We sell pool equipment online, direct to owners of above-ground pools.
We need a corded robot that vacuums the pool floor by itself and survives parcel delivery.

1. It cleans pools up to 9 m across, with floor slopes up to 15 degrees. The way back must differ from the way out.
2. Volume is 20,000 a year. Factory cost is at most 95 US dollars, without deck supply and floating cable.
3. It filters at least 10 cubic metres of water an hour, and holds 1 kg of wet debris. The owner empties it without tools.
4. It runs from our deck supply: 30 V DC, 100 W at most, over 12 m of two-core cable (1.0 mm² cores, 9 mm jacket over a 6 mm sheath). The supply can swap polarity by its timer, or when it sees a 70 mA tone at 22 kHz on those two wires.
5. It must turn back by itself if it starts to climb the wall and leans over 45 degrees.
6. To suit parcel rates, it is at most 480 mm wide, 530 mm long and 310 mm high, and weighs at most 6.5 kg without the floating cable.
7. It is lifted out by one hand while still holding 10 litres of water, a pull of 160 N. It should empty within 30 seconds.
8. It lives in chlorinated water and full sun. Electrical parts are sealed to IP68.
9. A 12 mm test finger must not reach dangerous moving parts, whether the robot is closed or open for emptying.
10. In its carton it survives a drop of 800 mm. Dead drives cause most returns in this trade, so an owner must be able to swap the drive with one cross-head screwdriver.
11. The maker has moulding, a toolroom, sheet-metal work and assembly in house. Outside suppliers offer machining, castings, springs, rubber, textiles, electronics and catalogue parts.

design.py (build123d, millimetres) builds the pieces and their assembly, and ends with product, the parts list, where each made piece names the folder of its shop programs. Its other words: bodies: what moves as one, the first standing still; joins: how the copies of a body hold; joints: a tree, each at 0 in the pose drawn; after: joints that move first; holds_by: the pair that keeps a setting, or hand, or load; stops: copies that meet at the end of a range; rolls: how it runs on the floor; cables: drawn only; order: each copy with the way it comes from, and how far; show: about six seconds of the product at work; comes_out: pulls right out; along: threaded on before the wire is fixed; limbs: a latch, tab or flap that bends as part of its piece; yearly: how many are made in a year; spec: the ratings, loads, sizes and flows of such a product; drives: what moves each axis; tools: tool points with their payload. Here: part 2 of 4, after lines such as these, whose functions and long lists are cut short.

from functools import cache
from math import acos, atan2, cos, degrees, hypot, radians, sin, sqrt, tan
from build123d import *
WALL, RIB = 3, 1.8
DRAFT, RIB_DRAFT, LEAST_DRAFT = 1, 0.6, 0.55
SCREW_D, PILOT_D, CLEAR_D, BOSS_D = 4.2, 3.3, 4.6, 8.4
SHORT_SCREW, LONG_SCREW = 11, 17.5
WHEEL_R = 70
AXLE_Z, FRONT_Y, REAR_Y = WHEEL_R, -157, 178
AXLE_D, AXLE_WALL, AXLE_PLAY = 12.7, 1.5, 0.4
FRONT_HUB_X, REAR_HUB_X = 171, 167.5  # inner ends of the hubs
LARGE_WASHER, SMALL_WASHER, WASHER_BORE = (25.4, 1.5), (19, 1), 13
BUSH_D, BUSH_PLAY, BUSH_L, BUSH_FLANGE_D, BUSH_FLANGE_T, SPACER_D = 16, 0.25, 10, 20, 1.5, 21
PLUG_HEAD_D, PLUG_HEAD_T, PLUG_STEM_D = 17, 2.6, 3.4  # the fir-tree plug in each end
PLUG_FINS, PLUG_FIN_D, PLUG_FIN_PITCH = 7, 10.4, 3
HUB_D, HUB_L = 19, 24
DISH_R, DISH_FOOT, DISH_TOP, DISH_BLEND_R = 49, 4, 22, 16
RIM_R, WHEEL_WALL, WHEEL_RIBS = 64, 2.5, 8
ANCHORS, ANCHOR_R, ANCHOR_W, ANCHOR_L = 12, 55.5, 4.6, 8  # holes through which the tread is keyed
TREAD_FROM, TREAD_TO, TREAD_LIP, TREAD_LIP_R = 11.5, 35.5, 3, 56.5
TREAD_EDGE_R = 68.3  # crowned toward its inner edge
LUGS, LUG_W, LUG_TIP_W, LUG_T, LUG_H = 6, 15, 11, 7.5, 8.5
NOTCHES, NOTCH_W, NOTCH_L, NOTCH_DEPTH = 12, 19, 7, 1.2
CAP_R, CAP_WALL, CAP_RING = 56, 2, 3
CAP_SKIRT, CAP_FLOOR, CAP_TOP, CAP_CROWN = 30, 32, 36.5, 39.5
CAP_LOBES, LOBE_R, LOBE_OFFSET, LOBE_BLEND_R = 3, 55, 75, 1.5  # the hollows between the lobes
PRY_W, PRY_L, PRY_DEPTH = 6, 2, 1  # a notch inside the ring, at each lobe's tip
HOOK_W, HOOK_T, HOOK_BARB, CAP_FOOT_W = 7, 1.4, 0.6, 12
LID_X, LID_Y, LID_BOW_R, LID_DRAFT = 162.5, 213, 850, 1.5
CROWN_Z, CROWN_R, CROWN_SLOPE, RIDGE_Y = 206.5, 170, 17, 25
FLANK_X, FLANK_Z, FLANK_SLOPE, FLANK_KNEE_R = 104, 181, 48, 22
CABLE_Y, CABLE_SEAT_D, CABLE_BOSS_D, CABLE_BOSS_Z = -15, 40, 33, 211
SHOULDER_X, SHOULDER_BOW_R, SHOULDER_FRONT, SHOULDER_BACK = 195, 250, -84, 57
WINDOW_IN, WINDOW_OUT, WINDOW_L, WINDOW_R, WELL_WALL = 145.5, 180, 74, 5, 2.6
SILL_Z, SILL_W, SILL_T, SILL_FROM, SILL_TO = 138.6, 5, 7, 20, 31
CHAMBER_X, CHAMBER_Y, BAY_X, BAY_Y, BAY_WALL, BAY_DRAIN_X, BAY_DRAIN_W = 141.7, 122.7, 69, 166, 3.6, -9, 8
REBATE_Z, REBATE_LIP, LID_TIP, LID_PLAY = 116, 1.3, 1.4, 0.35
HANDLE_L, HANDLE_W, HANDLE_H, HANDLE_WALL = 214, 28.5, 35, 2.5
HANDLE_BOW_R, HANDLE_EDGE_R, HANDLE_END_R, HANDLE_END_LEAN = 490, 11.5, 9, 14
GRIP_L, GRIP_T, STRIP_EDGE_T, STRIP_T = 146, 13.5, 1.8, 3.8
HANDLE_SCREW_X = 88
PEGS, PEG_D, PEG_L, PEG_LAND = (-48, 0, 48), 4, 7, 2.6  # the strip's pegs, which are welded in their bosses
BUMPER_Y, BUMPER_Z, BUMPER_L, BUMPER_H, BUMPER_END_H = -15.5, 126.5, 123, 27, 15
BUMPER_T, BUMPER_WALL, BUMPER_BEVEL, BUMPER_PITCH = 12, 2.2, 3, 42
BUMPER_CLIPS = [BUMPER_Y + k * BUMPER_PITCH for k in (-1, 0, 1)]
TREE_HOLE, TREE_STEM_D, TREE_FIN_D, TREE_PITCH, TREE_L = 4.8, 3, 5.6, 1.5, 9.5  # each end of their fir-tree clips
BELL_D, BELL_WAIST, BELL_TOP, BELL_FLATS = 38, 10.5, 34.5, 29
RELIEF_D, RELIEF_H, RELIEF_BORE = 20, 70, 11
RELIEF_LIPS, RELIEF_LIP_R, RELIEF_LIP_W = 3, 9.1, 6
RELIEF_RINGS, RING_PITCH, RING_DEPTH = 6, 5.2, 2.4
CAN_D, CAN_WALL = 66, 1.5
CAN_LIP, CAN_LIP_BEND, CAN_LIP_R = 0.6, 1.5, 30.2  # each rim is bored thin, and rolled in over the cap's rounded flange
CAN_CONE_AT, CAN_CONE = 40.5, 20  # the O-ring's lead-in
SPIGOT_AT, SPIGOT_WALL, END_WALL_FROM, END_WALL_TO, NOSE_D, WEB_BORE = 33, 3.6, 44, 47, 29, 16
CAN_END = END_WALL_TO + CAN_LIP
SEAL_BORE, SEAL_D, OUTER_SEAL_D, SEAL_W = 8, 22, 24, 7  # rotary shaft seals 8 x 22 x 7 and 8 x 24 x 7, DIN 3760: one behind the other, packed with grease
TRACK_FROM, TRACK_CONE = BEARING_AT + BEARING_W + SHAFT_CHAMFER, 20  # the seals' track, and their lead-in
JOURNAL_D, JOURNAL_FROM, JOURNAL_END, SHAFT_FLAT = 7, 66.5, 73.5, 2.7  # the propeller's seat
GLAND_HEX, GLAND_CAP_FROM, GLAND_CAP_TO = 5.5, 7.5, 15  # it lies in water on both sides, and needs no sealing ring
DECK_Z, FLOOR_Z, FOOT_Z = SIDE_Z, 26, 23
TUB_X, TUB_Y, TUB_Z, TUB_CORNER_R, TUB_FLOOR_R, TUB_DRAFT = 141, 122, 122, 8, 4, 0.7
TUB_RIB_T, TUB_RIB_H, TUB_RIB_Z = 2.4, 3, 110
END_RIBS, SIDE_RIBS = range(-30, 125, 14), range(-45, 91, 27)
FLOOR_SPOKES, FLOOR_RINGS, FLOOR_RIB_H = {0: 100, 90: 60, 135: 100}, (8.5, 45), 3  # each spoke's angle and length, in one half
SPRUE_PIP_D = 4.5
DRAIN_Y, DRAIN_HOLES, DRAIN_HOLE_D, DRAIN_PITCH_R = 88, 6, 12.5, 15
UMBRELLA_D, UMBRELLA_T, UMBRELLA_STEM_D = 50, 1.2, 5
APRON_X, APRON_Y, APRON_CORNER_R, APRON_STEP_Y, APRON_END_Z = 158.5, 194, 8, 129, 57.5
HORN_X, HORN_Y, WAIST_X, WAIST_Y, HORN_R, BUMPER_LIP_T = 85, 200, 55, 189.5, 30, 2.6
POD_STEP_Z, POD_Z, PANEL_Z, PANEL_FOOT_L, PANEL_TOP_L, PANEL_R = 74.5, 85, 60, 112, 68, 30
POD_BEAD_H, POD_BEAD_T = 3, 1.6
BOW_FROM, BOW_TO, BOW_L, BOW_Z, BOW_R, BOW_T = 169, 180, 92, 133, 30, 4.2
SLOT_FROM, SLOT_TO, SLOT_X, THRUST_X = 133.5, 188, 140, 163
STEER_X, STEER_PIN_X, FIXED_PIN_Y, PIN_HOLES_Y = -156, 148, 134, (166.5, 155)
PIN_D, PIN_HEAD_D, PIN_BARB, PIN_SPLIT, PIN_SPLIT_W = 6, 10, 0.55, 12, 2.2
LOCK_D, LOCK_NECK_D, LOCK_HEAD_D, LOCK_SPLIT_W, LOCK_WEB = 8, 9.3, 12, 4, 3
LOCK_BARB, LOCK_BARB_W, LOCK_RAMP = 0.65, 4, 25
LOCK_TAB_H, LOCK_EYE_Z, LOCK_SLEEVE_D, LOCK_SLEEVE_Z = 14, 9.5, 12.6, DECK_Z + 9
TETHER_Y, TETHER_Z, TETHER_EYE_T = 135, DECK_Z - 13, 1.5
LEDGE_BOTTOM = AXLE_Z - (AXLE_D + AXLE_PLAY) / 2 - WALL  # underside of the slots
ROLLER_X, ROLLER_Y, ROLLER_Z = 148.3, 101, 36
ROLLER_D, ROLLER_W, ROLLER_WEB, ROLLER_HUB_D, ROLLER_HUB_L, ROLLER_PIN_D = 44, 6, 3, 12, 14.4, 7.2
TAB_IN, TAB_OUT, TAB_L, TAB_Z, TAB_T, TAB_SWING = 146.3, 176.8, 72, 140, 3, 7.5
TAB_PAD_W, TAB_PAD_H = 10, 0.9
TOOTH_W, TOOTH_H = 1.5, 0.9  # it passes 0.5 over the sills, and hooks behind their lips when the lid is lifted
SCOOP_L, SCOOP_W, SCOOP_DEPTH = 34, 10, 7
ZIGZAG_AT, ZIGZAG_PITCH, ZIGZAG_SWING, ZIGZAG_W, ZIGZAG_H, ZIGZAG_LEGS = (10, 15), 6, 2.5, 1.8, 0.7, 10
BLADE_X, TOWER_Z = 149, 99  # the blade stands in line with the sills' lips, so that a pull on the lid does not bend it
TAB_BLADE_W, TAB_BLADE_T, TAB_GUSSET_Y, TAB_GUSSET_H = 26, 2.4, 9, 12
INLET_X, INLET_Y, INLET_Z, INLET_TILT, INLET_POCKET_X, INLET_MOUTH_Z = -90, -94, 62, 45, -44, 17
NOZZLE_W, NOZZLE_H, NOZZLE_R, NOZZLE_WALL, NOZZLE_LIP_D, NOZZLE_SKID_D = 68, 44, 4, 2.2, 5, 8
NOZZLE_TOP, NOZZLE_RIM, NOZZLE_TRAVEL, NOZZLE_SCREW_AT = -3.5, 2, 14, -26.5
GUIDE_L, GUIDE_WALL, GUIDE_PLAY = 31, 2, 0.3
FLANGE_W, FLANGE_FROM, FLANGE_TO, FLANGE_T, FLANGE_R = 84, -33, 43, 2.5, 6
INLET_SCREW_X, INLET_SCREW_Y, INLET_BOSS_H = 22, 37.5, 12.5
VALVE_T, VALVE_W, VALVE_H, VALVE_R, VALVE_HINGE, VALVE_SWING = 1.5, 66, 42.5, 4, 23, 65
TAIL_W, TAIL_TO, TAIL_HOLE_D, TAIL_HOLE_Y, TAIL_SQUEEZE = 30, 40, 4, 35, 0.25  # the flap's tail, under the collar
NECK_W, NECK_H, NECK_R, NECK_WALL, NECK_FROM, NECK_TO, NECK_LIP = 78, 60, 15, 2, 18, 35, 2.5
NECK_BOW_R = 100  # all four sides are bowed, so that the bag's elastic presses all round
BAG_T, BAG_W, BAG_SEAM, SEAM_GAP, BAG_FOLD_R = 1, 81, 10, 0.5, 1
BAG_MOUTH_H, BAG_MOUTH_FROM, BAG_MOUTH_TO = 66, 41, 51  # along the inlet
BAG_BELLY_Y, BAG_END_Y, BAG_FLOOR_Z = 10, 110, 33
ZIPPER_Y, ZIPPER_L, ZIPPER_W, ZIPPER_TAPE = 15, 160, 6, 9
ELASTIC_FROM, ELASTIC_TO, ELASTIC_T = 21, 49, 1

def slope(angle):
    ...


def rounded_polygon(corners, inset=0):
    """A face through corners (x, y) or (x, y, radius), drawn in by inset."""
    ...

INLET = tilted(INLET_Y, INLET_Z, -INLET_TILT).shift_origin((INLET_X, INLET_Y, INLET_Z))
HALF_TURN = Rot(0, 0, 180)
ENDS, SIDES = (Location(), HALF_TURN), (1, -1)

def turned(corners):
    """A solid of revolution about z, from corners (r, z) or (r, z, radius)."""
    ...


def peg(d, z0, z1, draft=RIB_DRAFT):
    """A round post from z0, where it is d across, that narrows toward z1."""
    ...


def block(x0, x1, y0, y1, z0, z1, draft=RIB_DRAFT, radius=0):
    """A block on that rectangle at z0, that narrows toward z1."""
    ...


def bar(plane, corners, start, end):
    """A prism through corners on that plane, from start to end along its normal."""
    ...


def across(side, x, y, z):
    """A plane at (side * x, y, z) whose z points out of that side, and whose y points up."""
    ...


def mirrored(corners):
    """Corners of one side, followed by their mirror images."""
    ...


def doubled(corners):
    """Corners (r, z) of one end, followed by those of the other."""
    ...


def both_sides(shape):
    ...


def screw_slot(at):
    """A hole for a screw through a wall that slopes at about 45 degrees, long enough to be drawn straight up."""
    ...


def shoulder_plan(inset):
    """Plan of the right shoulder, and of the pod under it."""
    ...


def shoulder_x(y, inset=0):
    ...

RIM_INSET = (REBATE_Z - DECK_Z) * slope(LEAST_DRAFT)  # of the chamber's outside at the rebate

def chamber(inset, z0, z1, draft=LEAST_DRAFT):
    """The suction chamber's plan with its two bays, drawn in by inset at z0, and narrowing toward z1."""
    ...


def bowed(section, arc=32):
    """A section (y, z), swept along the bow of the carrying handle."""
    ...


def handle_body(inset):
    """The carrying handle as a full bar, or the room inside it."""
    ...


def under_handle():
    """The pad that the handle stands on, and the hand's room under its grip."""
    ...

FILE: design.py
def grip_z(x, depth):
    return HANDLE_H - HANDLE_BOW_R + sqrt((HANDLE_BOW_R - depth) ** 2 - x**2)


def grip_peg(d, length, draft=DRAFT):
    """A straight land that is welded, and a tapered lead-in."""
    return turned([(0, -0.5), (d / 2, -0.5), (d / 2, PEG_LAND), (d / 2 - (length - PEG_LAND) * slope(draft), length), (0, length)])


def make_handle_bow():
    end = GRIP_L / 2
    with BuildPart() as inside:  # the wall and the screw boss of each foot, and three bosses for the strip
        add(both_sides(bar(Plane.XZ, [(end + 0.3, -1), (end + 2.4, -1), (end + 2.8, HANDLE_H), (end - 0.4, HANDLE_H)], -HANDLE_W, HANDLE_W)))
        add([Pos(s * HANDLE_SCREW_X, 0) * peg(BOSS_D + 0.3, HANDLE_H, -1) for s in SIDES])
        add([Pos(x, 0) * peg(PEG_D + 2 * RIB, HANDLE_H, 0) for x in PEGS])
        add(handle_body(HANDLE_WALL / 2), mode=Mode.INTERSECT)
    with BuildPart() as handle:
        add(handle_body(0))
        add(handle_body(HANDLE_WALL), mode=Mode.SUBTRACT)
        add(inside.part)
        add(under_handle(), mode=Mode.SUBTRACT)
        pilot = peg(PILOT_D + 0.1, 0, grip_z(HANDLE_SCREW_X, HANDLE_WALL + 1), LEAST_DRAFT)
        add([Pos(s * HANDLE_SCREW_X, 0) * pilot for s in SIDES], mode=Mode.SUBTRACT)
        add([Pos(x, 0, grip_z(x, GRIP_T)) * grip_peg(PEG_D, GRIP_T - HANDLE_WALL - 1) for x in PEGS], mode=Mode.SUBTRACT)
    return handle.part


def make_handle_strip():
    """Closes the grip from below. Its pegs are drawn as they are after ultrasonic welding."""
    top, half = HANDLE_H - GRIP_T, HANDLE_W / 2 + 0.5
    left, right = (-half + 0.1, top - STRIP_EDGE_T), (half - 0.1, top - STRIP_EDGE_T)
    with BuildSketch() as section:
        with BuildLine():
            Polyline(left, (-half, top), (half, top), right)
            ThreePointArc(right, (0, top - STRIP_T), left)
        make_face()
    with BuildPart() as strip:
        add(bowed(section.face()))
        add(block(0.4 - GRIP_L / 2, GRIP_L / 2 - 0.4, -HANDLE_W, HANDLE_W, HANDLE_H, 0, DRAFT), mode=Mode.INTERSECT)
        add([Pos(x, 0, grip_z(x, GRIP_T)) * grip_peg(PEG_D, PEG_L, 3) for x in PEGS])
    return strip.part


def shoulder_drum(grown):
    """The shoulder's bowed wall as an upright drum, about the side handle's height."""
    return Pos(SHOULDER_X - SHOULDER_BOW_R, 0) * HALF_TURN * peg(2 * (SHOULDER_BOW_R + grown), -60, 60, 0)


BUMPER_GAP = BUMPER_H / 2 * slope(DRAFT) - 0.03  # it bears on the drafted shoulder along its lower edge


def bumper_body(inset):
    """The side handle as a full bar, or the room inside it."""
    with BuildPart() as body:
        for x, lean in ((SHOULDER_X - 20, -0.8), (SHOULDER_X + 20, 1)):
            half, end, middle = (size / 2 - inset - lean for size in (BUMPER_L, BUMPER_END_H, BUMPER_H))
            with BuildSketch(Plane.YZ.offset(x)):
                with BuildLine():
                    for s in SIDES:
                        ThreePointArc((BUMPER_Y - half, s * end), (BUMPER_Y, s * middle), (BUMPER_Y + half, s * end))
                        Line((BUMPER_Y + s * half, -end), (BUMPER_Y + s * half, end))
                make_face()
        loft(ruled=True)
        add(shoulder_drum(BUMPER_T - inset), mode=Mode.INTERSECT)
        chamfer(body.faces().sort_by(Axis.X)[-1].edges(), BUMPER_BEVEL - 0.6 * inset)
    return body.part


def make_side_handle():
    """Built where it stands on the right shoulder, with z from its own middle."""
    ribs = [at + k * BUMPER_PITCH / 3 for at in BUMPER_CLIPS[:2] for k in (1, 2)]
    with BuildPart() as inside:
        add([across(1, shoulder_x(y), y, 0) * peg(TREE_HOLE + 2 * RIB, BUMPER_T + 2, -3) for y in BUMPER_CLIPS])
        add([across(1, shoulder_x(y), y, 0) * block(-RIB / 2, RIB / 2, -BUMPER_H, BUMPER_H, BUMPER_T + 2, -3) for y in ribs])
        add(bumper_body(1), mode=Mode.INTERSECT)
    with BuildPart() as handle:
        add(bumper_body(0))
        add(bumper_body(BUMPER_WALL), mode=Mode.SUBTRACT)
        add(inside.part)
        add(shoulder_drum(BUMPER_GAP), mode=Mode.SUBTRACT)
        add([across(1, shoulder_x(y), y, 0) * peg(TREE_HOLE + 0.1, -2, TREE_L) for y in BUMPER_CLIPS], mode=Mode.SUBTRACT)
    return handle.part


def make_strain_relief():
    """Stretched over the lid's cable boss; its bell hides the gland, and three lips snap under the gland's cap."""
    r, bell, boss, bore = RELIEF_D / 2, BELL_D / 2, CABLE_BOSS_D / 2, RELIEF_BORE / 2
    one_ring = ((RING_DEPTH, 0.15), (RING_DEPTH, 1.35), (0.3, 1.6), (0, 2.2), (0, RING_PITCH - 0.7), (0.3, RING_PITCH - 0.1))  # depth, height
    rings = [(r - depth, BELL_TOP + k * RING_PITCH + z) for k in range(RELIEF_RINGS) for depth, z in one_ring]
    tip = [(r + 1.2, RELIEF_H - 2.4), (r + 1, RELIEF_H - 0.3), (r - 2, RELIEF_H), (0, RELIEF_H)]
    with BuildPart() as relief:
        with BuildSketch(Plane.XZ):  # the bell, with two flats
            with BuildLine():
                Polyline((r + 0.8, BELL_TOP), (0, BELL_TOP), (0, 0), (bell, 0), (bell, BELL_WAIST))
                Spline((bell, BELL_WAIST), (bell - 3.2, BELL_TOP - 11), (r + 0.8, BELL_TOP), tangents=((0, 1), (-0.45, 1)))
            make_face()
        revolve(axis=Axis.Z)
        flat = [(BELL_FLATS / 2, BELL_TOP), (BELL_FLATS / 2, BELL_WAIST + 1), (BELL_D, BELL_WAIST - 3), (BELL_D, BELL_TOP)]
        add([turn * bar(Plane.XZ, flat, -BELL_D, BELL_D) for turn in ENDS], mode=Mode.SUBTRACT)
        add(turned([(0, BELL_TOP - 1), (r - RING_DEPTH, BELL_TOP - 1), *rings[:-1], *tip]))
        for k in range(RELIEF_RINGS):  # bridges between the rings, turned a quarter from one to the next
            with Locations(Location((0, 0, BELL_TOP + k * RING_PITCH + 0.75), (0, 0, 90 * k))):
                Box(RELIEF_D - 1, 2.5, RING_DEPTH)
        over_boss = [(boss - 0.4, 0), (boss - 0.5, CABLE_BOSS_Z - CROWN_Z + 0.3)]
        over_gland = [(11.6, 8.5), (11.2, 20), (8.6, 28)]
        round_cable = [(bore + 0.4, BELL_TOP - 3), (bore, RELIEF_H - 2), (bore + 1.5, RELIEF_H)]
        add(turned([(0, 0), *over_boss, *over_gland, *round_cable, (0, RELIEF_H)]), mode=Mode.SUBTRACT)
        catch = CABLE_BOSS_Z - CROWN_Z + GLAND_CAP_FROM - 0.1
        lip = [(12, catch - 2.5), (RELIEF_LIP_R + 0.05, catch - 0.7), (RELIEF_LIP_R, catch), (12, catch)]
        with PolarLocations(0, RELIEF_LIPS):
            add(bar(Plane.XZ, lip, -RELIEF_LIP_W / 2, RELIEF_LIP_W / 2))
    return relief.part


# Wheels, axles and rollers; z runs outward along the axle

FLAT_TOP = DISH_TOP + WHEEL_WALL  # outer face of the wheel's flat ring
RIM_TOP = TREAD_TO - TREAD_LIP
HOOK_R = CAP_R + 0.08  # outer face of the cap's hooks


def anchors(height):
    with BuildPart() as keys:
        with BuildSketch(Plane.XY.offset(DISH_TOP)):
            with PolarLocations(ANCHOR_R, ANCHORS, 180 / ANCHORS):
                RectangleRounded(ANCHOR_W, ANCHOR_L, 1.8)
        extrude(amount=height)
    return keys.part


def make_wheel():
    """A dish that runs wet on the axle, in a plain hub."""
    bore, hub, rim = (AXLE_D + AXLE_PLAY) / 2, HUB_D / 2, RIM_R - WHEEL_WALL
    inner_side = [(bore + 0.6, 0), (hub - 0.2, 0), (hub, DISH_FOOT), (DISH_R, DISH_TOP, DISH_BLEND_R), (rim, DISH_TOP)]
    round_rim = [(rim + 0.3, TREAD_FROM), (RIM_R - 0.3, TREAD_FROM), (RIM_R, DISH_TOP), (RIM_R - 0.2, RIM_TOP), (rim + 0.2, RIM_TOP)]
    outer_side = [(rim, FLAT_TOP), (DISH_R - 0.5, FLAT_TOP, DISH_BLEND_R + 2), (hub, DISH_FOOT + 2.8), (hub - 0.3, HUB_L)]
    through_hub = [(bore + 0.12, HUB_L), (bore, HUB_L / 2), (bore + 0.11, 0.5)]
    with BuildPart() as wheel:
        add(turned([*inner_side, *round_rim, *outer_side, *through_hub]))
        with PolarLocations(0, WHEEL_RIBS, 180 / WHEEL_RIBS):  # spokes inside the dish
            spoke = [(hub - 1, DISH_FOOT + 1), (DISH_R, DISH_TOP + 1), (DISH_R - 3, HUB_L - 0.5), (hub - 1, HUB_L - 0.5)]
            add(bar(Plane.XZ, spoke, -1, 1) & block(0, RIM_R, -RIB / 2, RIB / 2, 0, HUB_L))
        with PolarLocations(0, ANCHORS):  # gussets inside the rim
            gusset = [(rim - 3, DISH_TOP + 1), (rim + 1, DISH_TOP + 1), (rim + 1, TREAD_FROM + 1)]
            add(bar(Plane.XZ, gusset, -1, 1) & block(0, RIM_R, -0.8, 0.8, FLAT_TOP, TREAD_FROM))
        add(anchors(WHEEL_WALL), mode=Mode.SUBTRACT)
        with BuildSketch(Plane.XY.offset(DISH_TOP)):  # slots for the cap's hooks
            with PolarLocations(HOOK_R + 0.1, CAP_LOBES):
                Rectangle(HOOK_T + 2.2, HOOK_W + 0.6, align=(Align.MAX, Align.CENTER))
        extrude(amount=WHEEL_WALL, mode=Mode.SUBTRACT)
    return wheel.part


def tread_lug():
    """Stands out sideways, and turns the cleaner when it meets a wall."""
    with BuildPart() as lug:
        for z, w, inner in ((RIM_TOP, LUG_W, WHEEL_R - LUG_T - 0.6), (TREAD_TO + LUG_H, LUG_TIP_W, WHEEL_R - LUG_T + 0.6)):
            outer = WHEEL_R - 0.75 - (z - RIM_TOP) * slope(DRAFT)
            with BuildSketch(Plane.XY.offset(z)), Locations(((inner + outer) / 2, 0)):
                RectangleRounded(outer - inner, w, 1)
        loft(ruled=True)
        fillet(lug.faces().sort_by(Axis.Z)[-1].edges(), 0.8)
    return lug.part


def tread_notches():
    """Shallow steps along both edges of the tread."""
    floor = WHEEL_R - NOTCH_DEPTH
    with BuildPart() as notches:
        for edge, inward in ((TREAD_FROM - 1, 1), (TREAD_TO + 1, -1)):
            side = [(NOTCH_W / 2 + 1, edge), (NOTCH_W / 2 - 1, edge + inward * (NOTCH_L + 1), 2.5)]
            with PolarLocations(0, NOTCHES, 180 / NOTCHES):
                add(bar(Plane.YZ, mirrored(side), RIM_R, WHEEL_R + 1))
        add(turned([(0, 0), (TREAD_EDGE_R - NOTCH_DEPTH - 1.5, 0), (floor, DISH_TOP), (floor - 0.5, 2 * DISH_TOP), (0, 2 * DISH_TOP)]), mode=Mode.SUBTRACT)
    return notches.part


def make_tread():
    rim = RIM_R - WHEEL_WALL
    crown = [(TREAD_EDGE_R, TREAD_FROM, 1), (WHEEL_R, DISH_TOP), (WHEEL_R - 0.3, TREAD_TO - 1.5, 1)]
    lip = [(TREAD_LIP_R + 3, TREAD_TO), (TREAD_LIP_R + 0.2, TREAD_TO), (TREAD_LIP_R, FLAT_TOP)]
    on_rim = [(rim, FLAT_TOP), (rim + 0.2, RIM_TOP), (RIM_R - 0.2, RIM_TOP), (RIM_R, DISH_TOP), (RIM_R - 0.3, TREAD_FROM)]
    with BuildPart() as tread:
        add(turned([*crown, *lip, *on_rim]))
        add(anchors(WHEEL_WALL + 2))
        with PolarLocations(0, LUGS):
            add(tread_lug())
        add(tread_notches(), mode=Mode.SUBTRACT)
    return tread.part


def cap_body(inset):
    """The three-lobed star inside its ring, or the room under it."""
    inner, edge, rise = CAP_R - CAP_RING, CAP_TOP - 1 - inset, CAP_CROWN - CAP_TOP + 1
    with BuildPart() as hollows:
        with PolarLocations(LOBE_OFFSET, CAP_LOBES, 180 / CAP_LOBES):
            add(peg(2 * (LOBE_R + 0.8 * inset), CAP_FLOOR - inset, CAP_CROWN + 1, -10))
        add(peg(2 * (inner - 0.3 + 2 * inset), CAP_FLOOR - inset, CAP_CROWN + 1, -3), mode=Mode.INTERSECT)
        if not inset:
            fillet(hollows.edges().group_by(Axis.Z)[0], LOBE_BLEND_R)
    with BuildPart() as body:
        with BuildSketch(Plane.XZ):
            with BuildLine():
                RadiusArc((0, CAP_CROWN - inset), (inner, edge), (inner**2 + rise**2) / (2 * rise))
                if inset:
                    Polyline((inner, edge), (inner + 0.3, FLAT_TOP), (0, FLAT_TOP), (0, CAP_CROWN - inset))
                else:
                    ThreePointArc((inner, edge), (inner + 1.3, CAP_TOP), (CAP_R - 0.15, edge - 0.5))
                    Polyline((CAP_R - 0.15, edge - 0.5), (CAP_R, CAP_SKIRT), (0, CAP_SKIRT), (0, CAP_CROWN))
            make_face()
        revolve(axis=Axis.Z)
        add(hollows.part, mode=Mode.SUBTRACT)
    return body.part


def make_wheel_cap():
    root, catch = CAP_TOP - 3, DISH_TOP - 0.1
    arm = [(HOOK_R - HOOK_T, catch - 2.8), (HOOK_R - HOOK_T - 0.2, root + 0.5), (HOOK_R - 0.22, root + 0.5), (HOOK_R, catch)]
    barb = [(HOOK_R + 0.1 + HOOK_BARB, catch), (HOOK_R + HOOK_BARB, catch - 0.6), (HOOK_R - 0.4, catch - 2.8)]
    with BuildPart() as cap:
        add(cap_body(0))
        add(cap_body(CAP_WALL), mode=Mode.SUBTRACT)
        with PolarLocations(0, CAP_LOBES):  # the skirt is cut away round each hook, which then bends from the ring
            add(block(CAP_R - CAP_RING - 1, CAP_R + 1, -HOOK_W / 2 - RIB, HOOK_W / 2 + RIB, CAP_SKIRT - 1, root), mode=Mode.SUBTRACT)
            add(bar(Plane.XZ, [*arm, *barb], -HOOK_W, HOOK_W) & block(0, CAP_R + 2, -HOOK_W / 2, HOOK_W / 2, CAP_TOP, 0))
        with PolarLocations(CAP_R - CAP_RING, CAP_LOBES):
            add(block(-PRY_L - 0.4, -0.4, -PRY_W / 2, PRY_W / 2, CAP_TOP - 1 - PRY_DEPTH, CAP_CROWN, -3), mode=Mode.SUBTRACT)
        with PolarLocations(0, CAP_LOBES, 180 / CAP_LOBES):  # feet on the wheel's flat ring
            add(block(CAP_R - CAP_RING, CAP_R - 1, -CAP_FOOT_W / 2, CAP_FOOT_W / 2, CAP_SKIRT + 0.5, FLAT_TOP))
    return cap.part


def axle_end(hub_x):
    """An axle ends just outside its small washers."""
    return hub_x + HUB_L + SMALL_WASHER[1] + 0.5


def axle(hub_x):
    with BuildPart() as tube:
        with BuildSketch():
            Circle(AXLE_D / 2)
            Circle(AXLE_D / 2 - AXLE_WALL, mode=Mode.SUBTRACT)
        extrude(amount=axle_end(hub_x), both=True)
    return tube.part


def make_front_axle():
    return axle(FRONT_HUB_X)


def make_rear_axle():
    return axle(REAR_HUB_X)


def make_retaining_plug():
    """A fir-tree plug, whose thin fins bend in the axle's bore; its head lies on z = 0."""
    stem, r, head = PLUG_STEM_D / 2, PLUG_FIN_D / 2, PLUG_HEAD_D / 2
    fins = [(radius, -z - PLUG_FIN_PITCH * k) for k in range(PLUG_FINS) for radius, z in ((stem, 2), (r, 2.1), (r, 2.7), (stem, 3.2))]
    with BuildPart() as plug:
        add(turned([(0, PLUG_HEAD_T), (head, PLUG_HEAD_T / 2), (head, 0.05), (stem, -0.03), *fins, (0, fins[-1][1] - 0.3)]))
    return plug.part


def make_axle_bushing():
    """Slips into the apron; the spacer and the wheel keep it there."""
    bore, r, flange = (AXLE_D + AXLE_PLAY) / 2 - 0.05, (BUSH_D - BUSH_PLAY) / 2, BUSH_FLANGE_D / 2
    outside = [(flange, BUSH_FLANGE_T), (flange, 0), (r, 0), (r, -WALL), (r - 0.15, 0.5 - BUSH_L), (r - 0.5, -BUSH_L)]
    with BuildPart() as bushing:
        add(turned([*outside, (bore, -BUSH_L), (bore + 0.11, BUSH_FLANGE_T - 0.5), (bore + 0.6, BUSH_FLANGE_T)]))
    return bushing.part


SPACER_X = APRON_X + BUSH_FLANGE_T + 0.4


def make_axle_spacer():
    bore, length = (AXLE_D + AXLE_PLAY) / 2, FRONT_HUB_X - SPACER_X - 0.2
    with BuildPart() as spacer:
        add(turned([(bore + 0.1, 0), (SPACER_D / 2, 0), (SPACER_D / 2 - 0.1, length), (bore, length)]))
    return spacer.part


def make_roller():
    bore, hub, r = ROLLER_PIN_D / 2 + 0.15, ROLLER_HUB_D / 2, ROLLER_D / 2
    half = [
        (bore + 0.1, ROLLER_HUB_L / 2), (hub - 0.1, ROLLER_HUB_L / 2),
        (hub, ROLLER_WEB / 2, 0.8), (r - 3.6, ROLLER_WEB / 2, 0.8),
        (r - 3.2, ROLLER_W / 2), (r - 0.3, ROLLER_W / 2, 1.5),
    ]
    with BuildPart() as roller:
        add(turned([(bore, 0), *half, (r, 0), *doubled(half)[len(half):]]))
    return roller.part


def snap_pin(head, d, grip, barb, barb_w, ramp, split_w, web):
    """A split pin that hangs from z = 0. head is the profile above; ramp is the height of the barbs' backs; web is what its coring leaves."""
    r, core = d / 2, PIN_SPLIT_W / 2
    tip = [(r, -grip), (r + barb, -grip - ramp), (r + barb, -grip - ramp - 0.5), (r - 1, -grip - ramp - 3.2), (0, -grip - ramp - 3.3)]
    with BuildPart() as pin:
        add(turned([*head, *tip]))
        add([turn * block(-d, d, barb_w / 2, r + 2, -grip + 0.01, -grip - ramp - 5, 0) for turn in ENDS], mode=Mode.SUBTRACT)  # flats beside the barbs
        for s in SIDES:
            add(Plane.XZ * block(-core, core, PIN_SPLIT - grip + 2, -1.5, s * web / 2, s * d, -DRAFT), mode=Mode.SUBTRACT)
            add(Plane.XZ * block(-split_w / 2, split_w / 2, -grip - ramp - 6, PIN_SPLIT - grip, 0, s * d, -DRAFT), mode=Mode.SUBTRACT)
    return pin.part


ROLLER_PIN_X = APRON_X + (DECK_Z - ROLLER_Z) * slope(TUB_DRAFT) + 0.05


def make_roller_pin():
    """Passes through the apron and the roller, and snaps into the tub's wall."""
    step, r = TUB_X - ROLLER_PIN_X, ROLLER_PIN_D / 2
    head = [(0, 1.6), (PIN_HEAD_D / 2, 1), (PIN_HEAD_D / 2, 0.05), (r, 0), (r, step), (PIN_D / 2, step - 0.1)]
    with BuildPart() as pin:
        add(snap_pin(head, PIN_D, WALL + 0.65 - step, PIN_BARB, PIN_D - 1.2, 0.3, PIN_SPLIT_W, 0))
    return pin.part


def make_locking_pin():
    """Whole where the axle strikes it, and split only in the sleeve above; 10 to 30 N draws it. Its neck fills the ledge's hole, which its barbs pass freely."""
    neck = [(LOCK_NECK_D / 2, 0), (LOCK_NECK_D / 2, 0.7 - WALL), (LOCK_D / 2, -WALL)]
    head = [(0, 2.4), (LOCK_HEAD_D / 2, 2), (LOCK_HEAD_D / 2, 0.05), *neck]
    with BuildPart() as pin:
        add(snap_pin(head, LOCK_D, LOCK_SLEEVE_Z - LEDGE_BOTTOM - 0.7, LOCK_BARB, LOCK_BARB_W, LOCK_BARB / slope(LOCK_RAMP), LOCK_SPLIT_W, LOCK_WEB))
        with BuildSketch(Plane.XZ):  # finger tab, with the eye of the tether
            add(rounded_polygon(mirrored([(5, 1), (7, LOCK_TAB_H, 4)])))
            with Locations((0, LOCK_EYE_Z)):
                Circle(1.5, mode=Mode.SUBTRACT)
        extrude(amount=1.3, both=True)
    return pin.part


# Bottom housing


def apron_plan(inset):
    """Straight sides, and ends that are hollowed between their two horns."""
    corner = (APRON_X - inset, APRON_Y - inset, APRON_CORNER_R - inset)
    end = mirrored([corner, (HORN_X, HORN_Y - inset, HORN_R - inset), (WAIST_X, WAIST_Y - inset, HORN_R + inset)])
    return rounded_polygon(doubled(end))


def pod(inset, top):
    """The right side pod, under the lid's shoulder."""
    with BuildPart() as body:
        loft([Pos(0, 0, z) * shoulder_plan(inset + (z - BUMPER_Z) * slope(DRAFT)) for z in (10, top)], ruled=True)
    return body.part


def apron(inset):
    """Deck, side pods and latch towers as one solid, or the room under them."""
    tower = TAB_BLADE_W / 2 + WALL - inset
    with BuildPart() as side:
        add(pod(inset + 0.5, POD_STEP_Z - inset))
        if not inset:  # a rounded step, a raised panel, and a bead along the foot
            fillet(side.faces().sort_by(Axis.Z)[-1].edges().filter_by(lambda e: e.center().X > FLANK_X + 2), 1.5)
            panel = bar(Plane.YZ, mirrored([(PANEL_FOOT_L / 2, 0), (PANEL_TOP_L / 2, PANEL_Z, PANEL_R)]), APRON_X, 300)
            add(pod(-0.5, POD_Z) & Pos(0, (SHOULDER_FRONT + SHOULDER_BACK) / 2) * panel)
            add(pod(0.5 - POD_BEAD_T, FOOT_Z + POD_BEAD_H))
        add(pod(inset + WALL + 0.5, POD_Z - inset))  # the spigot that the shoulder closes over
        add(block(TUB_X - WALL - 1 + inset, BLADE_X + 0.15 - inset, -tower, tower, POD_Z - 5, TOWER_Z - inset))
        add(block(0, TUB_X - WALL / 2 + inset / 3, -APRON_Y, APRON_Y, 0, TUB_Z, 0), mode=Mode.SUBTRACT)
    with BuildPart() as body:
        loft([Pos(0, 0, z) * apron_plan(inset - (DECK_Z - z) * slope(TUB_DRAFT)) for z in (10, DECK_Z - inset)], ruled=True)
        add(both_sides(side.part))
    return body.part


def under_apron():
    """All that lies below the apron's edge, which steps up under the axles."""
    edge = [(300, -50), (300, APRON_END_Z), (APRON_STEP_Y + 3, APRON_END_Z, 4), (APRON_STEP_Y, FOOT_Z)]
    return bar(Plane.YZ, mirrored(edge), -300, 300)


def end_lips():
    """The bowed ledges that the lid's skirts close on."""
    with BuildPart() as lips:
        with BuildSketch(Plane.XY.offset(APRON_END_Z)):
            Rectangle(2 * (APRON_X - 2 * WALL), 2 * LID_Y)
            for s in SIDES:
                with Locations((0, s * (LID_BOW_R - LID_Y))):
                    Circle(LID_BOW_R - WALL - 0.4, mode=Mode.INTERSECT)
        extrude(amount=BUMPER_LIP_T)
    return lips.part


def tub_outside():
    """Below the deck."""
    with BuildPart() as body:
        add(block(-TUB_X, TUB_X, -TUB_Y, TUB_Y, DECK_Z - WALL / 2, FLOOR_Z, TUB_DRAFT, TUB_CORNER_R))
        fillet(body.faces().sort_by(Axis.Z)[0].edges(), TUB_FLOOR_R)
    return body.part


def bay():
    """The room under the front outlet, and the slot that drains it into the tub."""
    x, drain = BAY_X - BAY_WALL, BAY_DRAIN_W / 2
    room = block(-x, x, BAY_WALL - BAY_Y, -CHAMBER_Y, DECK_Z, TUB_Z + 1, -LEAST_DRAFT, TUB_CORNER_R - BAY_WALL)
    return [room, block(BAY_DRAIN_X - drain, BAY_DRAIN_X + drain, -CHAMBER_Y - WALL, 2 * WALL - TUB_Y, DECK_Z, TUB_Z + 1, -DRAFT)]


def drain_holes():
    """The front drain's ring of holes, and the hole for its valve's stem."""
    with BuildPart() as holes:
        add(peg(UMBRELLA_STEM_D, FLOOR_Z + WALL + 1, FLOOR_Z - 1))
        with PolarLocations(DRAIN_PITCH_R, DRAIN_HOLES):
            add(peg(DRAIN_HOLE_D, FLOOR_Z + WALL + 1, FLOOR_Z - 1))
    return Pos(0, -DRAIN_Y) * holes.part


def tub_inside():
    x, y = TUB_X - WALL - 0.5, TUB_Y - WALL - 0.5
    with BuildPart() as room:
        add(block(-x, x, -y, y, FLOOR_Z + WALL, TUB_Z + 2, -TUB_DRAFT, TUB_CORNER_R - WALL))
        fillet(room.faces().sort_by(Axis.Z)[0].edges(), WALL / 2)
    return room.part


def tub_ribs():
    """They keep the bags off the walls and stiffen the floor."""
    t, reach, foot, top = TUB_RIB_T / 2, WALL + 0.5 + TUB_RIB_H, FLOOR_Z + 1, FLOOR_Z + WALL + FLOOR_RIB_H
    with BuildPart() as ribs:
        for turn in ENDS:
            add([turn * block(x - t, x + t, 1 - TUB_Y, reach - TUB_Y, foot, TUB_RIB_Z, 0.5) for x in END_RIBS])
            add([turn * block(1 - TUB_X, reach - TUB_X, y - t, y + t, foot, TUB_RIB_Z, 0.5) for y in SIDE_RIBS])
            add([turn * Rot(0, 0, a) * block(FLOOR_RINGS[0] - 0.5, length, -RIB / 2, RIB / 2, foot, top) for a, length in FLOOR_SPOKES.items()])
        add([turned([(r - 1, foot), (r + 1, foot), (r + 0.8, top + 0.5), (r - 0.8, top + 0.5)]) for r in FLOOR_RINGS])
    return ribs.part


def inlet_pocket(grown):
    """The corner of the tub that is stepped in, under the front inlet's slanted seat."""
    outer, inner = WALL + 0.3 - TUB_X - grown / 2, INLET_POCKET_X - WALL + 0.5 + grown
    with BuildPart() as pocket:
        add(block(outer, inner, -TUB_Y - 5 + 2 * grown, 0, 10, DECK_Z - WALL + grown, TUB_DRAFT))
        split(bisect_by=INLET.offset(grown - WALL), keep=Keep.BOTTOM)
    return pocket.part


def nozzle_plan(grown):
    with BuildSketch() as plan:
        RectangleRounded(NOZZLE_W + 2 * grown, NOZZLE_H + 2 * grown, max(NOZZLE_R + grown, 0.6))
    return plan.face()


def grab_bow(inset, start, end):
    """The right grab bow from x = start to end, or the room under it."""
    side = [(BOW_L / 2, POD_Z - 20), (BOW_L / 2 - 6, BOW_Z, BOW_R)]
    with BuildPart() as body:
        for x in (start, end):
            with BuildSketch(Plane.YZ.offset(x)):
                add(rounded_polygon(mirrored(side), inset + (BOW_TO - x) * slope(DRAFT) if inset else 0))
        loft(ruled=True)
    return body.part


TAB_SCREW_Z = TOWER_Z - BOSS_D / 2
INLET_SCREWS = [(s * INLET_SCREW_X, INLET_SCREW_Y) for s in SIDES]
LOCK_HOLES = [Pos(s * STEER_PIN_X, y) for s in SIDES for y in PIN_HOLES_Y]

def side_bosses():
    """What stands round the right side's cross holes."""
    seat, boss, slot_from = BUSH_D / 2 + 2.2, BOSS_D / 2, SLOT_FROM - WELL_WALL
    axle_seat = Pos(0, FRONT_Y) * bar(Plane.YZ, mirrored([(seat + 0.3, DECK_Z - 1), (seat, AXLE_Z - seat, seat - 0.2)]), APRON_X - BUSH_L - 1, APRON_X - 1)
    axle_seat &= block(APRON_X - BUSH_L, APRON_X + 1, -APRON_Y, 0, DECK_Z, APRON_END_Z)
    slot_box = block(SLOT_X, APRON_X - 1, slot_from, SLOT_TO, DECK_Z - 1, LEDGE_BOTTOM)
    washer_rim = across(1, APRON_X - 1, 0, 0) * block(slot_from, SLOT_TO, LEDGE_BOTTOM, DECK_Z, 0, THRUST_X - APRON_X + 1, DRAFT, 5)
    tab_boss = bar(Plane.YZ, mirrored([(boss + 0.1, TOWER_Z - 1), (boss, TAB_SCREW_Z - boss, boss - 0.2)]), TUB_X - 1, BLADE_X - 1)
    pin_boss = Pos(STEER_PIN_X, FIXED_PIN_Y) * peg(PIN_HEAD_D + 2, DECK_Z - 1, LEDGE_BOTTOM)  # takes the nut's squeeze at the slot's end
    return [axle_seat, slot_box, pin_boss, washer_rim, tab_boss]


def side_holes():
    """The right side's cross holes: bushing seat, steering slot, the tab's pilot and the holes of two roller pins."""
    seat, slot, wide, narrow = BUSH_D / 2, (AXLE_D + AXLE_PLAY) / 2 + 0.25, ROLLER_PIN_D / 2, PIN_D / 2
    bushing = turned([(0, 2), (seat, 2), (seat, -WALL), (seat - 0.09, -BUSH_L - 1), (0, -BUSH_L - 1)])
    steering = block(SLOT_FROM, REAR_Y + AXLE_D / 2 + 0.95, -slot, slot, 0, SLOT_X - THRUST_X - 1, LEAST_DRAFT, 3)
    in_apron = [(0, APRON_X + 2), (wide + 0.12, APRON_X + 2), (wide + 0.05, ROLLER_X)]
    in_tub = [(narrow + 0.15, ROLLER_X), (narrow + 0.05, TUB_X - 5.5), (0, TUB_X - 5.5)]
    return [
        across(1, APRON_X, FRONT_Y, AXLE_Z) * bushing,
        across(1, THRUST_X + 0.5, 0, AXLE_Z) * steering,
        across(1, BLADE_X + 1, 0, TAB_SCREW_Z) * peg(PILOT_D + 0.05, 0, 1 - SHORT_SCREW),
        *[across(1, 0, s * ROLLER_Y, ROLLER_Z) * turned([*in_apron, *in_tub]) for s in SIDES],
    ]


def make_bottom_housing():
    with BuildPart() as base:
        # the apron, with its two grab bows
        add([apron(0), end_lips()])
        add(both_sides(grab_bow(0, BOW_FROM - 1, BOW_TO + 1) & block(BOW_FROM, BOW_TO, -BOW_L, BOW_L, POD_Z - 1, BOW_Z + 1)))
        add(both_sides(grab_bow(BOW_T, BOW_FROM - 2, BOW_TO + 2) & block(BOW_FROM - 2, BOW_TO + 2, -BOW_L, BOW_L, POD_Z, BOW_Z, 0)), mode=Mode.SUBTRACT)
        add([apron(WALL), under_apron()], mode=Mode.SUBTRACT)
        # the tub
        add([tub_outside(), chamber(0, DECK_Z - WALL / 2, TUB_Z)])
        add([tub_inside(), *[turn * room for room in bay() for turn in ENDS]], mode=Mode.SUBTRACT)
        add(chamber(RIM_INSET + REBATE_LIP, REBATE_Z, TUB_Z + 1, -DRAFT), mode=Mode.SUBTRACT)
        add(tub_ribs())
        add(peg(SPRUE_PIP_D, FLOOR_Z + 1, FOOT_Z))
        add([turn * drain_holes() for turn in ENDS], mode=Mode.SUBTRACT)
        # two inlet seats at opposite corners
        add([turn * (inlet_pocket(WALL) & (tub_outside() + chamber(0, DECK_Z - WALL / 2, TUB_Z))) for turn in ENDS])
        add([turn * inlet_pocket(0) for turn in ENDS], mode=Mode.SUBTRACT)
        for turn in ENDS:
            extrude(turn * INLET.location * nozzle_plan(GUIDE_PLAY - NOZZLE_WALL), 2 * WALL, both=True, mode=Mode.SUBTRACT)
            add([turn * screw_slot(INLET.from_local_coords((x, y, -WALL / 2))) for x, y in INLET_SCREWS], mode=Mode.SUBTRACT)
        # seats of the axles, tabs and rollers
        for boss in side_bosses():
            add(both_sides(boss))
        add([half for hole in side_holes() for half in both_sides(hole)], mode=Mode.SUBTRACT)
        # holes of the steering pins, and the tether's boss
        add([Pos(s * STEER_PIN_X, FIXED_PIN_Y) * peg(PIN_D + 0.3, z, AXLE_Z) for s in SIDES for z in (DECK_Z + 1, LEDGE_BOTTOM - 1)], mode=Mode.SUBTRACT)
        add([at * peg(LOCK_SLEEVE_D, DECK_Z - 1, LOCK_SLEEVE_Z) for at in LOCK_HOLES])
        sleeve = [(0, AXLE_Z), (LOCK_D / 2 + 0.05, AXLE_Z), (LOCK_D / 2 + 0.22, LOCK_SLEEVE_Z - 0.5), (LOCK_D / 2 + 0.5, LOCK_SLEEVE_Z), (0, LOCK_SLEEVE_Z)]
        add([at * turned(sleeve) for at in LOCK_HOLES], mode=Mode.SUBTRACT)
        add([at * peg(LOCK_NECK_D + 0.35, LEDGE_BOTTOM - 1, AXLE_Z) for at in LOCK_HOLES], mode=Mode.SUBTRACT)
        add(Pos(0, TETHER_Y) * peg(BOSS_D, DECK_Z - 1, TETHER_Z))
        add(Pos(0, TETHER_Y) * peg(PILOT_D, TETHER_Z, DECK_Z - 2.2), mode=Mode.SUBTRACT)
    return base.part


# Locking tab


def scoop(grown):
    """The finger scoop at the tab's inner edge, or the outside of its wall."""
    with BuildPart() as bowl:
        for z, shrink in ((TAB_Z + TAB_T + (-0.5 if grown else 0.1), 0), (TAB_Z + TAB_T - SCOOP_DEPTH - grown, 3)):
            with BuildSketch(Plane.XY.offset(z)), Locations((TAB_IN, 0)):
                Ellipse(SCOOP_W - shrink + grown, SCOOP_L / 2 - 1.5 * shrink + grown)
        loft(ruled=True)
    return bowl.part


def blade_x(z):
    """The face of the latch tower, which the tab's blade lies on."""
    return BLADE_X + 0.15 - (z - POD_Z + 5) * slope(RIB_DRAFT)


def make_locking_tab():
    """Built where it stands on the right tower. Pressed down and outward with about 17 N, its blade bends and frees the sills."""
    top, root, foot, half = TAB_Z + TAB_T, TAB_Z + 1, POD_Z + 0.1, TAB_BLADE_W / 2 + 1
    ramp = [(TAB_IN - 0.1, TAB_Z + 0.7), (TAB_IN + 2.9, top + 1.5), (TAB_IN - 0.1, top + 1.5)]
    blade = [(blade_x(foot), foot), (blade_x(foot) + TAB_BLADE_T, foot), (blade_x(foot) + TAB_BLADE_T + 0.55, root), (blade_x(root), root)]
    gusset = [(BLADE_X + 2, TAB_Z - TAB_GUSSET_H), (TAB_OUT - 7, root), (BLADE_X + 2, root)]
    with BuildPart() as tab:
        add(block(TAB_IN, TAB_OUT, -TAB_L / 2, TAB_L / 2, TAB_Z, top, radius=4))
        for s in SIDES:  # on each side of the scoop, a raised pad above and a tooth below
            add(block(TAB_IN + 1, TAB_IN + TAB_PAD_W, s * (SCOOP_L / 2 + 1), s * (TAB_L / 2 - 1), top, top + TAB_PAD_H, 30, 3))
            add(block(TAB_IN + 0.05, TAB_IN + TOOTH_W, s * SILL_FROM, s * SILL_TO, TAB_Z, TAB_Z - TOOTH_H))
        add(bar(Plane.XZ, ramp, -TAB_L, TAB_L), mode=Mode.SUBTRACT)
        add(bar(Plane.XZ, blade, -TAB_L, TAB_L) & block(TAB_IN, TAB_OUT, -half, half, root, foot, DRAFT))
        for y in (s * TAB_GUSSET_Y for s in SIDES):
            add(bar(Plane.XZ, gusset, -TAB_L, TAB_L) & block(0, 300, y - RIB / 2, y + RIB / 2, root, TAB_Z - TAB_GUSSET_H - 1))
        add(scoop(2) & block(TAB_IN + 0.1, TAB_OUT, -TAB_L, TAB_L, TAB_Z + 0.6, 0))
        add(scoop(0), mode=Mode.SUBTRACT)
        with BuildSketch(Plane.XY.offset(top)):  # two zigzag ridges for the thumb
            for at in ZIGZAG_AT:
                line = [(TAB_OUT - at - ZIGZAG_SWING * (-1) ** k, ZIGZAG_PITCH * (k - ZIGZAG_LEGS / 2)) for k in range(ZIGZAG_LEGS + 1)]
                add(rounded_polygon([*line, *[(x + ZIGZAG_W, y) for x, y in line[::-1]]]))
        extrude(amount=ZIGZAG_H)
        add(across(1, BLADE_X + 4, 0, TAB_SCREW_Z) * peg(CLEAR_D, 0, -6), mode=Mode.SUBTRACT)
    return tab.part


# Inlet: nozzle, guide, flap and collar, all with z along the water's way; then the bag

MOUTH_FLOOR = Plane(INLET.to_local_coords(Vector(INLET_X, 0, INLET_MOUTH_Z)), x_dir=(1, 0, 0), z_dir=Vector(0, 0, 1).rotate(Axis.X, INLET_TILT))
LIP_Y = 0.9 + NOZZLE_LIP_D / 2 - NOZZLE_H / 2
LIP_AT = LIP_Y + (INLET_MOUTH_Z + NOZZLE_LIP_D / 2 - INLET_Z) / sin(radians(INLET_TILT))
COLLAR_AT = FLANGE_T
NOZZLE_SCREW = Plane((0, NOZZLE_H / 2 + NOZZLE_SCREW_AT * slope(LEAST_DRAFT), NOZZLE_SCREW_AT), x_dir=(-1, 0, 0), z_dir=(0, 1, 0))  # under its head


def flange_plan():
    with BuildSketch() as plan:
        with Locations((0, (FLANGE_FROM + FLANGE_TO) / 2)):
            RectangleRounded(FLANGE_W, FLANGE_TO - FLANGE_FROM, FLANGE_R)
    return plan.face()


def nozzle_tube(inset, top, bottom=LIP_AT - 10):
    with BuildPart() as tube:
        loft([Pos(0, 0, z) * nozzle_plan(z * slope(LEAST_DRAFT) - inset) for z in (bottom, top)], ruled=True)
    return tube.part


def nozzle_slot():
    """Its two ends stop the nozzle at the screw."""
    w, end = CLEAR_D / 2, SCREW_D / 2
    return NOZZLE_SCREW * block(-w, w, -end, NOZZLE_TRAVEL + end, -NOZZLE_WALL - 0.1, 2, -LEAST_DRAFT, w - 0.1)


def make_inlet_nozzle():
    half, lip = NOZZLE_W / 2 - NOZZLE_WALL, NOZZLE_LIP_D / 2
    with BuildPart() as nozzle:
        add([nozzle_tube(0, NOZZLE_TOP), nozzle_tube(-NOZZLE_RIM, NOZZLE_TOP, NOZZLE_TOP - NOZZLE_WALL)])
        add([nozzle_tube(NOZZLE_WALL, 0), nozzle_slot()], mode=Mode.SUBTRACT)
        split(bisect_by=MOUTH_FLOOR)  # the mouth is level with the pool's floor
        with Locations(Location((0, LIP_Y, LIP_AT), (0, 90, 0))):  # rolled lip; a skid at each end
            add(turned(doubled([(0, half), (lip, half - 0.1)])))
        add([across(s, half - 3, LIP_Y + NOZZLE_SKID_D / 2 - lip + 0.2, LIP_AT) * peg(NOZZLE_SKID_D, 0, 2.6, 2) for s in SIDES])
    return nozzle.part


def guide_tube(inset, top):
    """Inside the nozzle; it lies against the wall that the screw draws in."""
    return Pos(0, GUIDE_PLAY - 0.02) * nozzle_tube(NOZZLE_WALL + GUIDE_PLAY + inset, top, -GUIDE_L)


def guide_pilot():
    return NOZZLE_SCREW * peg(PILOT_D + 0.1, -NOZZLE_WALL + 0.2, -SHORT_SCREW - 1.2, LEAST_DRAFT)


def make_inlet_guide():
    """Its flange is the flap's seat."""
    r, wall, tip = BOSS_D / 2, NOZZLE_H / 2 - NOZZLE_WALL - GUIDE_WALL / 2, NOZZLE_SCREW.origin.Y - SHORT_SCREW
    boss = bar(Plane.XZ, mirrored([(r, -GUIDE_L), (r - 0.1, NOZZLE_SCREW_AT + r, r - 0.3)]), -wall, 0)
    with BuildPart() as guide:
        add(guide_tube(0, 1))
        extrude(flange_plan(), FLANGE_T)
        add(guide_tube(GUIDE_WALL, FLANGE_T), mode=Mode.SUBTRACT)
        add(boss & block(-BOSS_D, BOSS_D, tip - 0.6, NOZZLE_H, -GUIDE_L, 0))
        add(guide_pilot(), mode=Mode.SUBTRACT)
        with Locations(*INLET_SCREWS):
            Cylinder(CLEAR_D / 2, 4 * FLANGE_T, mode=Mode.SUBTRACT)
    return guide.part


def valve_plan():
    """A tongue that is held by its tail, at the lower edge."""
    with BuildSketch() as plan:
        RectangleRounded(VALVE_W, VALVE_H, VALVE_R)
        RectangleRounded(TAIL_W, TAIL_TO, VALVE_R, align=(Align.CENTER, Align.MIN))
        with Locations((0, TAIL_HOLE_Y)):
            Circle(TAIL_HOLE_D / 2, mode=Mode.SUBTRACT)
    return plan.face()


def make_inlet_flap():
    """Lifts under suction, and keeps the dirt in when the pump stops."""
    with BuildPart() as flap:
        extrude(valve_plan(), VALVE_T, (0, 0, 1))
    return flap.part


def neck_plan(grown, radius=NECK_R):
    with BuildSketch() as plan:
        Circle(NECK_W)
        for turn, size in ((0, NECK_W), (90, NECK_H), (180, NECK_W), (270, NECK_H)):
            with Locations(Rot(0, 0, turn) * Pos(NECK_BOW_R - size / 2, 0)):
                Circle(NECK_BOW_R + grown, mode=Mode.INTERSECT)
        fillet(plan.vertices(), radius + grown)
    return plan.face()


def collar_tube(inset, start, end):
    """Square round the flap, and oval at the neck."""
    rows = ((start, VALVE_R + 5), (NECK_FROM, NECK_R), (end, NECK_R))
    with BuildPart() as tube:
        loft([Pos(0, 0, z) * neck_plan((NECK_TO - z) * slope(RIB_DRAFT) - inset, radius) for z, radius in rows], ruled=True)
    return tube.part


def make_inlet_collar():
    with BuildPart() as inlet_collar:
        add(collar_tube(0, COLLAR_AT + 1, NECK_TO))
        extrude(Pos(0, 0, COLLAR_AT) * flange_plan(), FLANGE_T, taper=DRAFT)
        loft([Pos(0, 0, NECK_TO - z) * neck_plan(NECK_LIP - lean) for z, lean in ((NECK_WALL, 0), (0, 0.2))])  # lip that keeps the bag's elastic on
        add([Pos(x, y) * peg(BOSS_D, COLLAR_AT + 1, COLLAR_AT + INLET_BOSS_H) for x, y in INLET_SCREWS])
        add(collar_tube(NECK_WALL, COLLAR_AT - 1, NECK_TO + 1), mode=Mode.SUBTRACT)
        add([Pos(x, y) * peg(PILOT_D + 0.05, COLLAR_AT, COLLAR_AT + INLET_BOSS_H + 0.5) for x, y in INLET_SCREWS], mode=Mode.SUBTRACT)
        # the recess that squeezes the flap's tail, with a peg for its hole
        roof = COLLAR_AT + VALVE_T - TAIL_SQUEEZE
        add(block(-TAIL_W / 2 - 0.4, TAIL_W / 2 + 0.4, VALVE_H / 2, TAIL_TO + 0.4, COLLAR_AT, roof, DRAFT, VALVE_R), mode=Mode.SUBTRACT)
        add(Pos(0, TAIL_HOLE_Y) * peg(TAIL_HOLE_D - 0.1, roof, COLLAR_AT, 3))
    return inlet_collar.part


def mouth_corner(side, along):
    """A corner (y, z) of the front bag's mouth."""
    at = INLET.from_local_coords((0, side * BAG_MOUTH_H / 2, along))
    return Vector(at.Y, at.Z)


BAG_TOP_Z = mouth_corner(-1, BAG_MOUTH_TO).Y
BAG_CORNERS = [  # the outside of the gusset, from the lower lip of the mouth round to the upper one
    mouth_corner(1, BAG_MOUTH_FROM), mouth_corner(1, BAG_MOUTH_TO),
    Vector(BAG_BELLY_Y, BAG_FLOOR_Z), Vector(BAG_END_Y, BAG_FLOOR_Z), Vector(BAG_END_Y, BAG_TOP_Z),
    mouth_corner(-1, BAG_MOUTH_TO), mouth_corner(-1, BAG_MOUTH_FROM),
]
BAG_FOLDS = [-(c - b).get_signed_angle(b - a, Vector(0, 0, 1)) for a, b, c in zip(BAG_CORNERS, BAG_CORNERS[1:], BAG_CORNERS[2:])]
BAG_RADII = [BAG_FOLD_R + BAG_T * (angle > 0) for angle in BAG_FOLDS]
GUSSET_W = BAG_W - 2 * BAG_T


def bag_plan(inset):
    """The bag's side view, drawn in by inset."""
    out = Vector(-inset, 0).rotate(Axis.Z, INLET_TILT)
    first, *folds, last = BAG_CORNERS
    return rounded_polygon([tuple(first + out)[:2], *[(p.X, p.Y, r) for p, r in zip(folds, BAG_RADII)], tuple(last + out)[:2]], inset)


def gusset_panels():
    """The flat stretches between the gusset's folds: a plane at the start of each, with y inward, and its length."""
    backs = [0, *[r * slope(abs(angle) / 2) for r, angle in zip(BAG_RADII, BAG_FOLDS)], 0]
    return [
        (Plane(a + (b - a).normalized() * before, x_dir=b - a, z_dir=(0, 0, 1)), (b - a).length - before - after)
        for a, b, before, after in zip(BAG_CORNERS, BAG_CORNERS[1:], backs, backs[1:])
    ]


def seam_allowance(length):
    """Folded in over a side of the bag; its ends are clipped, so that it lies flat at the corners."""
    fold, edge = BAG_FOLD_R + BAG_T, GUSSET_W / 2
    section = [(0, edge - 1), (0, edge + fold, fold), (BAG_SEAM, edge + fold), (BAG_SEAM, edge + BAG_FOLD_R), (BAG_T, edge + BAG_FOLD_R, BAG_FOLD_R), (BAG_T, edge - 1)]
    start, end, flap = SEAM_GAP, length - SEAM_GAP, BAG_SEAM - fold
    clipped = [(start, 0), (end, 0), (end, fold), (end - flap, BAG_SEAM), (start + flap, BAG_SEAM), (start, fold)]
    return bar(Plane.YZ, section, 0, length) & bar(Plane.XY, clipped, 0, BAG_W)


ZIPPER = Plane((ZIPPER_Y, BAG_TOP_Z - BAG_T, 0), x_dir=(1, 0, 0), z_dir=(0, 1, 0))  # under the gusset's top


def make_bag_gusset():
    """One strip for the floor, end and top of the bag, with z across it."""
    with BuildPart() as gusset:
        extrude(bag_plan(0), GUSSET_W / 2, both=True)
        extrude(bag_plan(BAG_T), GUSSET_W, both=True, mode=Mode.SUBTRACT)
        for plane, length in gusset_panels()[1:-1]:
            add([plane * seam for seam in (seam_allowance(length), seam_allowance(length).mirror(Plane.XY))])
        with BuildSketch(ZIPPER):
            SlotOverall(ZIPPER_L, ZIPPER_W)
        extrude(amount=BAG_T, mode=Mode.SUBTRACT)
    return gusset.part


def make_bag_side():
    with BuildPart() as side:
        extrude(bag_plan(BAG_T), BAG_T, (0, 0, 1))
    return side.part


def make_bag_zipper():
    """Sewn under the gusset's slot; opened, it lets the bag be turned inside out."""
    with BuildPart() as zipper:
        Box(ZIPPER_L + 2 * ZIPPER_TAPE, ZIPPER_W + 2 * ZIPPER_TAPE, 0.6, align=(Align.CENTER, Align.CENTER, Align.MAX))
        with BuildSketch():
            SlotOverall(ZIPPER_L - 1, ZIPPER_W - 0.6)
        extrude(amount=BAG_T + 1)
        with BuildSketch(Plane.XY.offset(BAG_T + 0.3)), Locations((ZIPPER_L / 2 - 12, 0)):  # slider
            RectangleRounded(20, 10, 3)
        extrude(amount=3)
    return zipper.part


def cuff(grown, past=0):
    """The inside of the elastic, or its outside: round the collar's neck, over its lip, and round the bag's mouth."""
    under_lip = NECK_TO - NECK_WALL
    neck = [(ELASTIC_FROM - past, 0), (under_lip - 3, 0), (under_lip - 0.2, NECK_LIP), (NECK_TO + 0.2, NECK_LIP)]
    with BuildSketch() as mouth:
        RectangleRounded(BAG_W + 2 * grown, BAG_MOUTH_H + 2 * grown, BAG_T + grown)
    with BuildPart() as body:
        loft([*[Pos(0, 0, z) * neck_plan(over + grown) for z, over in neck], *[Pos(0, 0, z) * mouth.face() for z in (BAG_MOUTH_FROM, ELASTIC_TO + past)]], ruled=True)
    return body.part


def make_bag_elastic():
    """Stretched by two fifths, it pulls with 12 N and presses 0.12 N/mm on the neck's sides; 4 kPa lifts it with 0.04."""
    with BuildPart() as band:
        add(cuff(ELASTIC_T))
        add(cuff(0, 1), mode=Mode.SUBTRACT)
    return band.part


# Motor unit, with z along its axis

CAN_BORE_R = CAN_D / 2 - CAN_WALL
CAN_MOUTH_R = CAN_D / 2 - CAN_LIP
CAN_CONE_TO = CAN_CONE_AT + (CAN_MOUTH_R - CAN_BORE_R) / slope(CAN_CONE)
TRACK_TO = JOURNAL_FROM - (SEAL_BORE - JOURNAL_D) / 2 / slope(TRACK_CONE)


def make_motor_can():
    """Stainless tube, bored true. Each mouth is 1 wider than the O-ring and leads it in by a cone; both rims are rolled in over the end caps."""
    mouth = [(CAN_BORE_R, CAN_CONE_AT), (CAN_MOUTH_R, CAN_CONE_TO), (CAN_MOUTH_R, END_WALL_TO, CAN_LIP_BEND)]
    lip = [(CAN_LIP_R, END_WALL_TO), (CAN_LIP_R, CAN_END), (CAN_D / 2, CAN_END, CAN_LIP_BEND + CAN_LIP)]
    with BuildPart() as can:
        add(turned(doubled([*mouth, *lip])))
    return can.part
